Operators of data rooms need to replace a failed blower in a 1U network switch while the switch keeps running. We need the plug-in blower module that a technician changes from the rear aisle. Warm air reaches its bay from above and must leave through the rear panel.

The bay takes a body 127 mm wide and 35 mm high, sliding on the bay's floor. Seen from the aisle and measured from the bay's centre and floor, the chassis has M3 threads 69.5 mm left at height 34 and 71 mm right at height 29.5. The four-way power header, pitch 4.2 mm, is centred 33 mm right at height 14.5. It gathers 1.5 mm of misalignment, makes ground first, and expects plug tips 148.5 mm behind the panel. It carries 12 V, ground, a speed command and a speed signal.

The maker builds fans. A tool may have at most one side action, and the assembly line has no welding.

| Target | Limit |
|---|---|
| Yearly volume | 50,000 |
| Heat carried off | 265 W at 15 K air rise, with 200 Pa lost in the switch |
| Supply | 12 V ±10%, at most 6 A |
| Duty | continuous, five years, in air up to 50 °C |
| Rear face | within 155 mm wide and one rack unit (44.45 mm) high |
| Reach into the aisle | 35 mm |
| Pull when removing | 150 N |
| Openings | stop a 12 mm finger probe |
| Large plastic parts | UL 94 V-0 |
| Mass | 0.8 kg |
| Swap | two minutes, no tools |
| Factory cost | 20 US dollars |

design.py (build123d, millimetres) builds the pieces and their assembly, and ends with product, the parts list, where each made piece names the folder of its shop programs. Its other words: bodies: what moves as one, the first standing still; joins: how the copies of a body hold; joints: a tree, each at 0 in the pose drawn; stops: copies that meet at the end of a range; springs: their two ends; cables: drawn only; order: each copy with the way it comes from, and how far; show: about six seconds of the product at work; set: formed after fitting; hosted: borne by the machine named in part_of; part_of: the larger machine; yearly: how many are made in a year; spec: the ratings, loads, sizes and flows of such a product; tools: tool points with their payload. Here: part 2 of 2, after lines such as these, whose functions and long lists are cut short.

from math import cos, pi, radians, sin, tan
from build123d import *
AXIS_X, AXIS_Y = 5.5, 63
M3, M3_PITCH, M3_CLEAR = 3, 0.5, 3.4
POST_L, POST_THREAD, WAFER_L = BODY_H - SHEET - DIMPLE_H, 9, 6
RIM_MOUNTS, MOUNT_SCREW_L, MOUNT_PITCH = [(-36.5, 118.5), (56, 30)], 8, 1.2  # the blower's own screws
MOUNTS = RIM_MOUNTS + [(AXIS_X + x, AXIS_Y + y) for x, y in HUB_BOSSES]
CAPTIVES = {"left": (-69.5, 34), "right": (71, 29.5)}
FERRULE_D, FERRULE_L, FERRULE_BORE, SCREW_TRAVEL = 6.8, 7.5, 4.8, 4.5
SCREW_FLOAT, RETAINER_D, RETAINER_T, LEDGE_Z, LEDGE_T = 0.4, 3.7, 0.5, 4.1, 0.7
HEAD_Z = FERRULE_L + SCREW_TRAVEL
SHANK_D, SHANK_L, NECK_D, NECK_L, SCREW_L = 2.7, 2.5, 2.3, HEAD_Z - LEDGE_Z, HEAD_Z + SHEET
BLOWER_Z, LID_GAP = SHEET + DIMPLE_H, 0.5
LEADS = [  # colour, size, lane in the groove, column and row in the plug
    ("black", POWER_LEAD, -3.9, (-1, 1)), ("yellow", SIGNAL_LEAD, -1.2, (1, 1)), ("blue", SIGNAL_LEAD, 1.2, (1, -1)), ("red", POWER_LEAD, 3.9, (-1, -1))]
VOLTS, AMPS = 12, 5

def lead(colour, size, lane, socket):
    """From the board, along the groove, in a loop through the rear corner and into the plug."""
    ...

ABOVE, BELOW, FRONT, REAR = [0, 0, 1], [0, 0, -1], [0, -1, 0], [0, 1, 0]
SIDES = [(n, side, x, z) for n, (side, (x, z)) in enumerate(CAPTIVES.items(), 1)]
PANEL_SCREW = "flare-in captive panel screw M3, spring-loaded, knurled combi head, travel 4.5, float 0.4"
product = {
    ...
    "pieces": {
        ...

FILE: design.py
        "Thumb screw": {"bought": PANEL_SCREW, "material": "steel", "finish": "nickel", "grams": 1.3, "hosted": True,
                        "threads": [{"male": True, "d": M3, "pitch": M3_PITCH, "from": [0, 0, -NECK_L - RETAINER_T], "to": [0, 0, -SCREW_L]}]},

        "Screw spring": {"bought": PANEL_SCREW, "material": "stainless steel 304", "finish": "stainless steel", "grams": 0.05},
        "Standoff": {"bought": "rivet-in blind standoff M3 x 32, spigot 4.4", "material": "steel", "finish": "zinc steel", "grams": 5.5, "set": True,
                     "threads": [{"male": False, "d": M3, "pitch": M3_PITCH, "from": [0, 0, -POST_L], "to": [0, 0, POST_THREAD - POST_L]}]},
        "Floor screw": {"bought": "wafer head screw M3 x 6, cross recess, locking patch", "material": "steel", "finish": "zinc steel", "grams": 0.5,
                        "threads": [{"male": True, "d": M3, "pitch": M3_PITCH, "from": [0, 0, 0], "to": [0, 0, -WAFER_L]}]},
        "Blower screw": {"bought": "wafer head screw for plastics 3 x 8, cross recess", "material": "steel", "finish": "zinc steel", "grams": 0.5,
                         "threads": [{"male": True, "d": M3, "pitch": -MOUNT_PITCH, "from": [0, 0, 0], "to": [0, 0, -MOUNT_SCREW_L]}]},
        "Rivet": {"bought": "pull-through blind rivet 3.2 x 6, countersunk", "material": "steel", "finish": "#3a3a3c paint", "inside": "zinc steel", "grams": 0.2, "set": True},
    },
    "bodies": {
        "frame": ["Tray-1"],
        "rotor": ["Impeller-1", "Rotor cup-1", "Rotor boss-1", "Magnet ring-1", "Shaft-1", "Preload spring-1", "Shaft clip-1",
                  "Bearing inner ring-1", "Bearing inner ring-2"],
        **{f"{side} screw": [f"Thumb screw-{n}"] for n, side, _, _ in SIDES},
    },
    "joins": [
        *[[f"Ferrule-{n}", "Faceplate-1", "stake"] for n in (1, 2)],
        *[[f"Standoff-{n}", "Cover-1", "stake"] for n in (1, 2)],
        *[[f"Rivet-{n}", "Cover-1", "stake"] for n in (1, 2)],
        *[[f"Rivet-{n}", "Faceplate-1", "stake"] for n in (3, 4, 5)],
        ["Cover-1", "Faceplate-1", "stake"],  # two tabs that are bent over
        ["Plug-1", "Tray-1", "snap"],
        ["Scroll lid-1", "Scroll base-1", "snap"],
        ["Scroll base-1", "Bearing tube-1", "overmould"],
        *[[f"Bearing outer ring-{n}", "Bearing tube-1", "press"] for n in (1, 2)],
        ["Stator-1", "Bearing tube-1", "glue"],
        ["Stator-1", "Driver board-1", "solder"],
        ["Dust seal-1", "Scroll base-1", "glue"],
        ["Outlet gasket-1", "Scroll lid-1", "glue"],
        ["Rotor boss-1", "Rotor cup-1", "stake"],
        *[["Impeller-1", "Rotor cup-1", how] for how in ("press", "stake")],
        ["Magnet ring-1", "Rotor cup-1", "glue"],
        ["Shaft-1", "Rotor boss-1", "press"],
        ["Shaft clip-1", "Shaft-1", "snap"],
    ],
    "joints": [
        {"name": "spin", "type": "hinge", "on": "frame", "moves": "rotor", "at": [AXIS_X, AXIS_Y, BLOWER_Z], "axis": ABOVE},
        *[{"name": side, "type": "turn-slide", "on": "frame", "moves": f"{side} screw", "at": [x, 0, z], "axis": REAR, "range": [0, SCREW_TRAVEL]}
          for _, side, x, z in SIDES],
    ],
    "stops": [{"joint": f"{side}.slide", "at": at, "between": [f"Thumb screw-{n}", f"Ferrule-{n}"]} for n, side, _, _ in SIDES for at in (0, SCREW_TRAVEL)],
    "springs": [{"copy": f"Screw spring-{n}", "from": ["frame", [x, -LEDGE_Z - LEDGE_T, z]], "to": [f"{side} screw", [x, -HEAD_Z, z]]} for n, side, x, z in SIDES],
    "cables": [lead(*each) for each in LEADS],
    "order": [
        {"group": "rotor", "steps": [
            {"put": ["Rotor cup-1"]},
            {"put": ["Rotor boss-1"], "from": ABOVE, "travel": 10},
            {"put": ["Shaft-1"], "from": BELOW, "travel": 25},
            {"put": ["Impeller-1"], "from": ABOVE, "travel": 30},
            {"put": ["Magnet ring-1"], "from": BELOW, "travel": 25}]},
        {"group": "wound stator", "steps": [
            {"put": ["Stator-1"]},
            {"put": ["Driver board-1"], "from": BELOW, "travel": 10}]},
        {"group": "blower", "steps": [
            {"put": ["Bearing tube-1"]},
            {"put": ["Scroll base-1"], "from": BELOW, "travel": 20},
            {"put": ["Bearing outer ring-1", "Bearing inner ring-1"], "from": BELOW, "travel": 10},
            {"put": ["Bearing outer ring-2", "Bearing inner ring-2"], "from": ABOVE, "travel": 10},
            {"put": ["@wound stator"], "from": ABOVE, "travel": 20},
            {"put": ["Preload spring-1"], "from": ABOVE, "travel": 10},
            {"put": ["@rotor"], "from": ABOVE, "travel": 30},
            {"put": ["Shaft clip-1"], "path": [[0, -5.5, 0], [0, 0, -6]]},
            {"put": ["Dust seal-1"], "from": BELOW, "travel": 5},
            {"put": ["Scroll lid-1"], "from": ABOVE, "travel": 30},
            {"put": ["Outlet gasket-1"], "from": ABOVE, "travel": 5}]},
        {"group": "cover", "steps": [
            {"put": ["Cover-1"]},
            {"put": ["Standoff-1", "Standoff-2"], "from": BELOW, "travel": 10}]},
        {"group": "body", "steps": [
            {"put": ["Tray-1"]},
            {"put": ["@blower"], "from": ABOVE, "travel": 35},
            {"put": [f"Blower screw-{n + 1}" for n in range(len(MOUNTS))], "from": BELOW, "travel": 10},
            {"put": ["Plug-1"], "from": REAR, "travel": 12},
            {"put": ["@cover"], "from": ABOVE, "travel": 35},
            {"put": ["Floor screw-1", "Floor screw-2"], "from": BELOW, "travel": 10}]},
        {"put": ["Faceplate-1"]},
        *[{"put": [f"Ferrule-{n}", f"Thumb screw-{n}", f"Screw spring-{n}"], "from": FRONT, "travel": 10} for n in (1, 2)],
        {"put": ["Handle-1"], "from": FRONT, "travel": 10},
        {"put": ["Handle screw-1", "Handle screw-2"], "from": REAR, "travel": 20},
        {"put": ["@body"], "from": REAR, "travel": 25},
        {"put": ["Rivet-1", "Rivet-2"], "from": FRONT, "travel": 10},
        {"put": ["Rivet-3", "Rivet-4", "Rivet-5"], "from": BELOW, "travel": 10},
    ],
    "show": [
        {"move": {f"{side}.{way}": to for side in CAPTIVES for way, to in (("slide", SCREW_TRAVEL), ("turn", 360 * SCREW_TRAVEL / M3_PITCH))}, "seconds": 2},
        {"move": {"spin": 1800}, "seconds": 4, "steady": True},
    ],
    "spec": {
        "volts": VOLTS, "watts": VOLTS * AMPS,
        "mates": [["Thumb screw-1", "M3"]],
        "swap": {"pull": FRONT, "grip": "Handle-1", "release": "left", "tools": False, "undo": ["Thumb screw-1", "Thumb screw-2"]},
        "air": {"in": ABOVE, "watts": 265, "rise": 15},
        "loads": [{"on": "Handle-1", "newtons": 150, "way": FRONT}],
    },
}
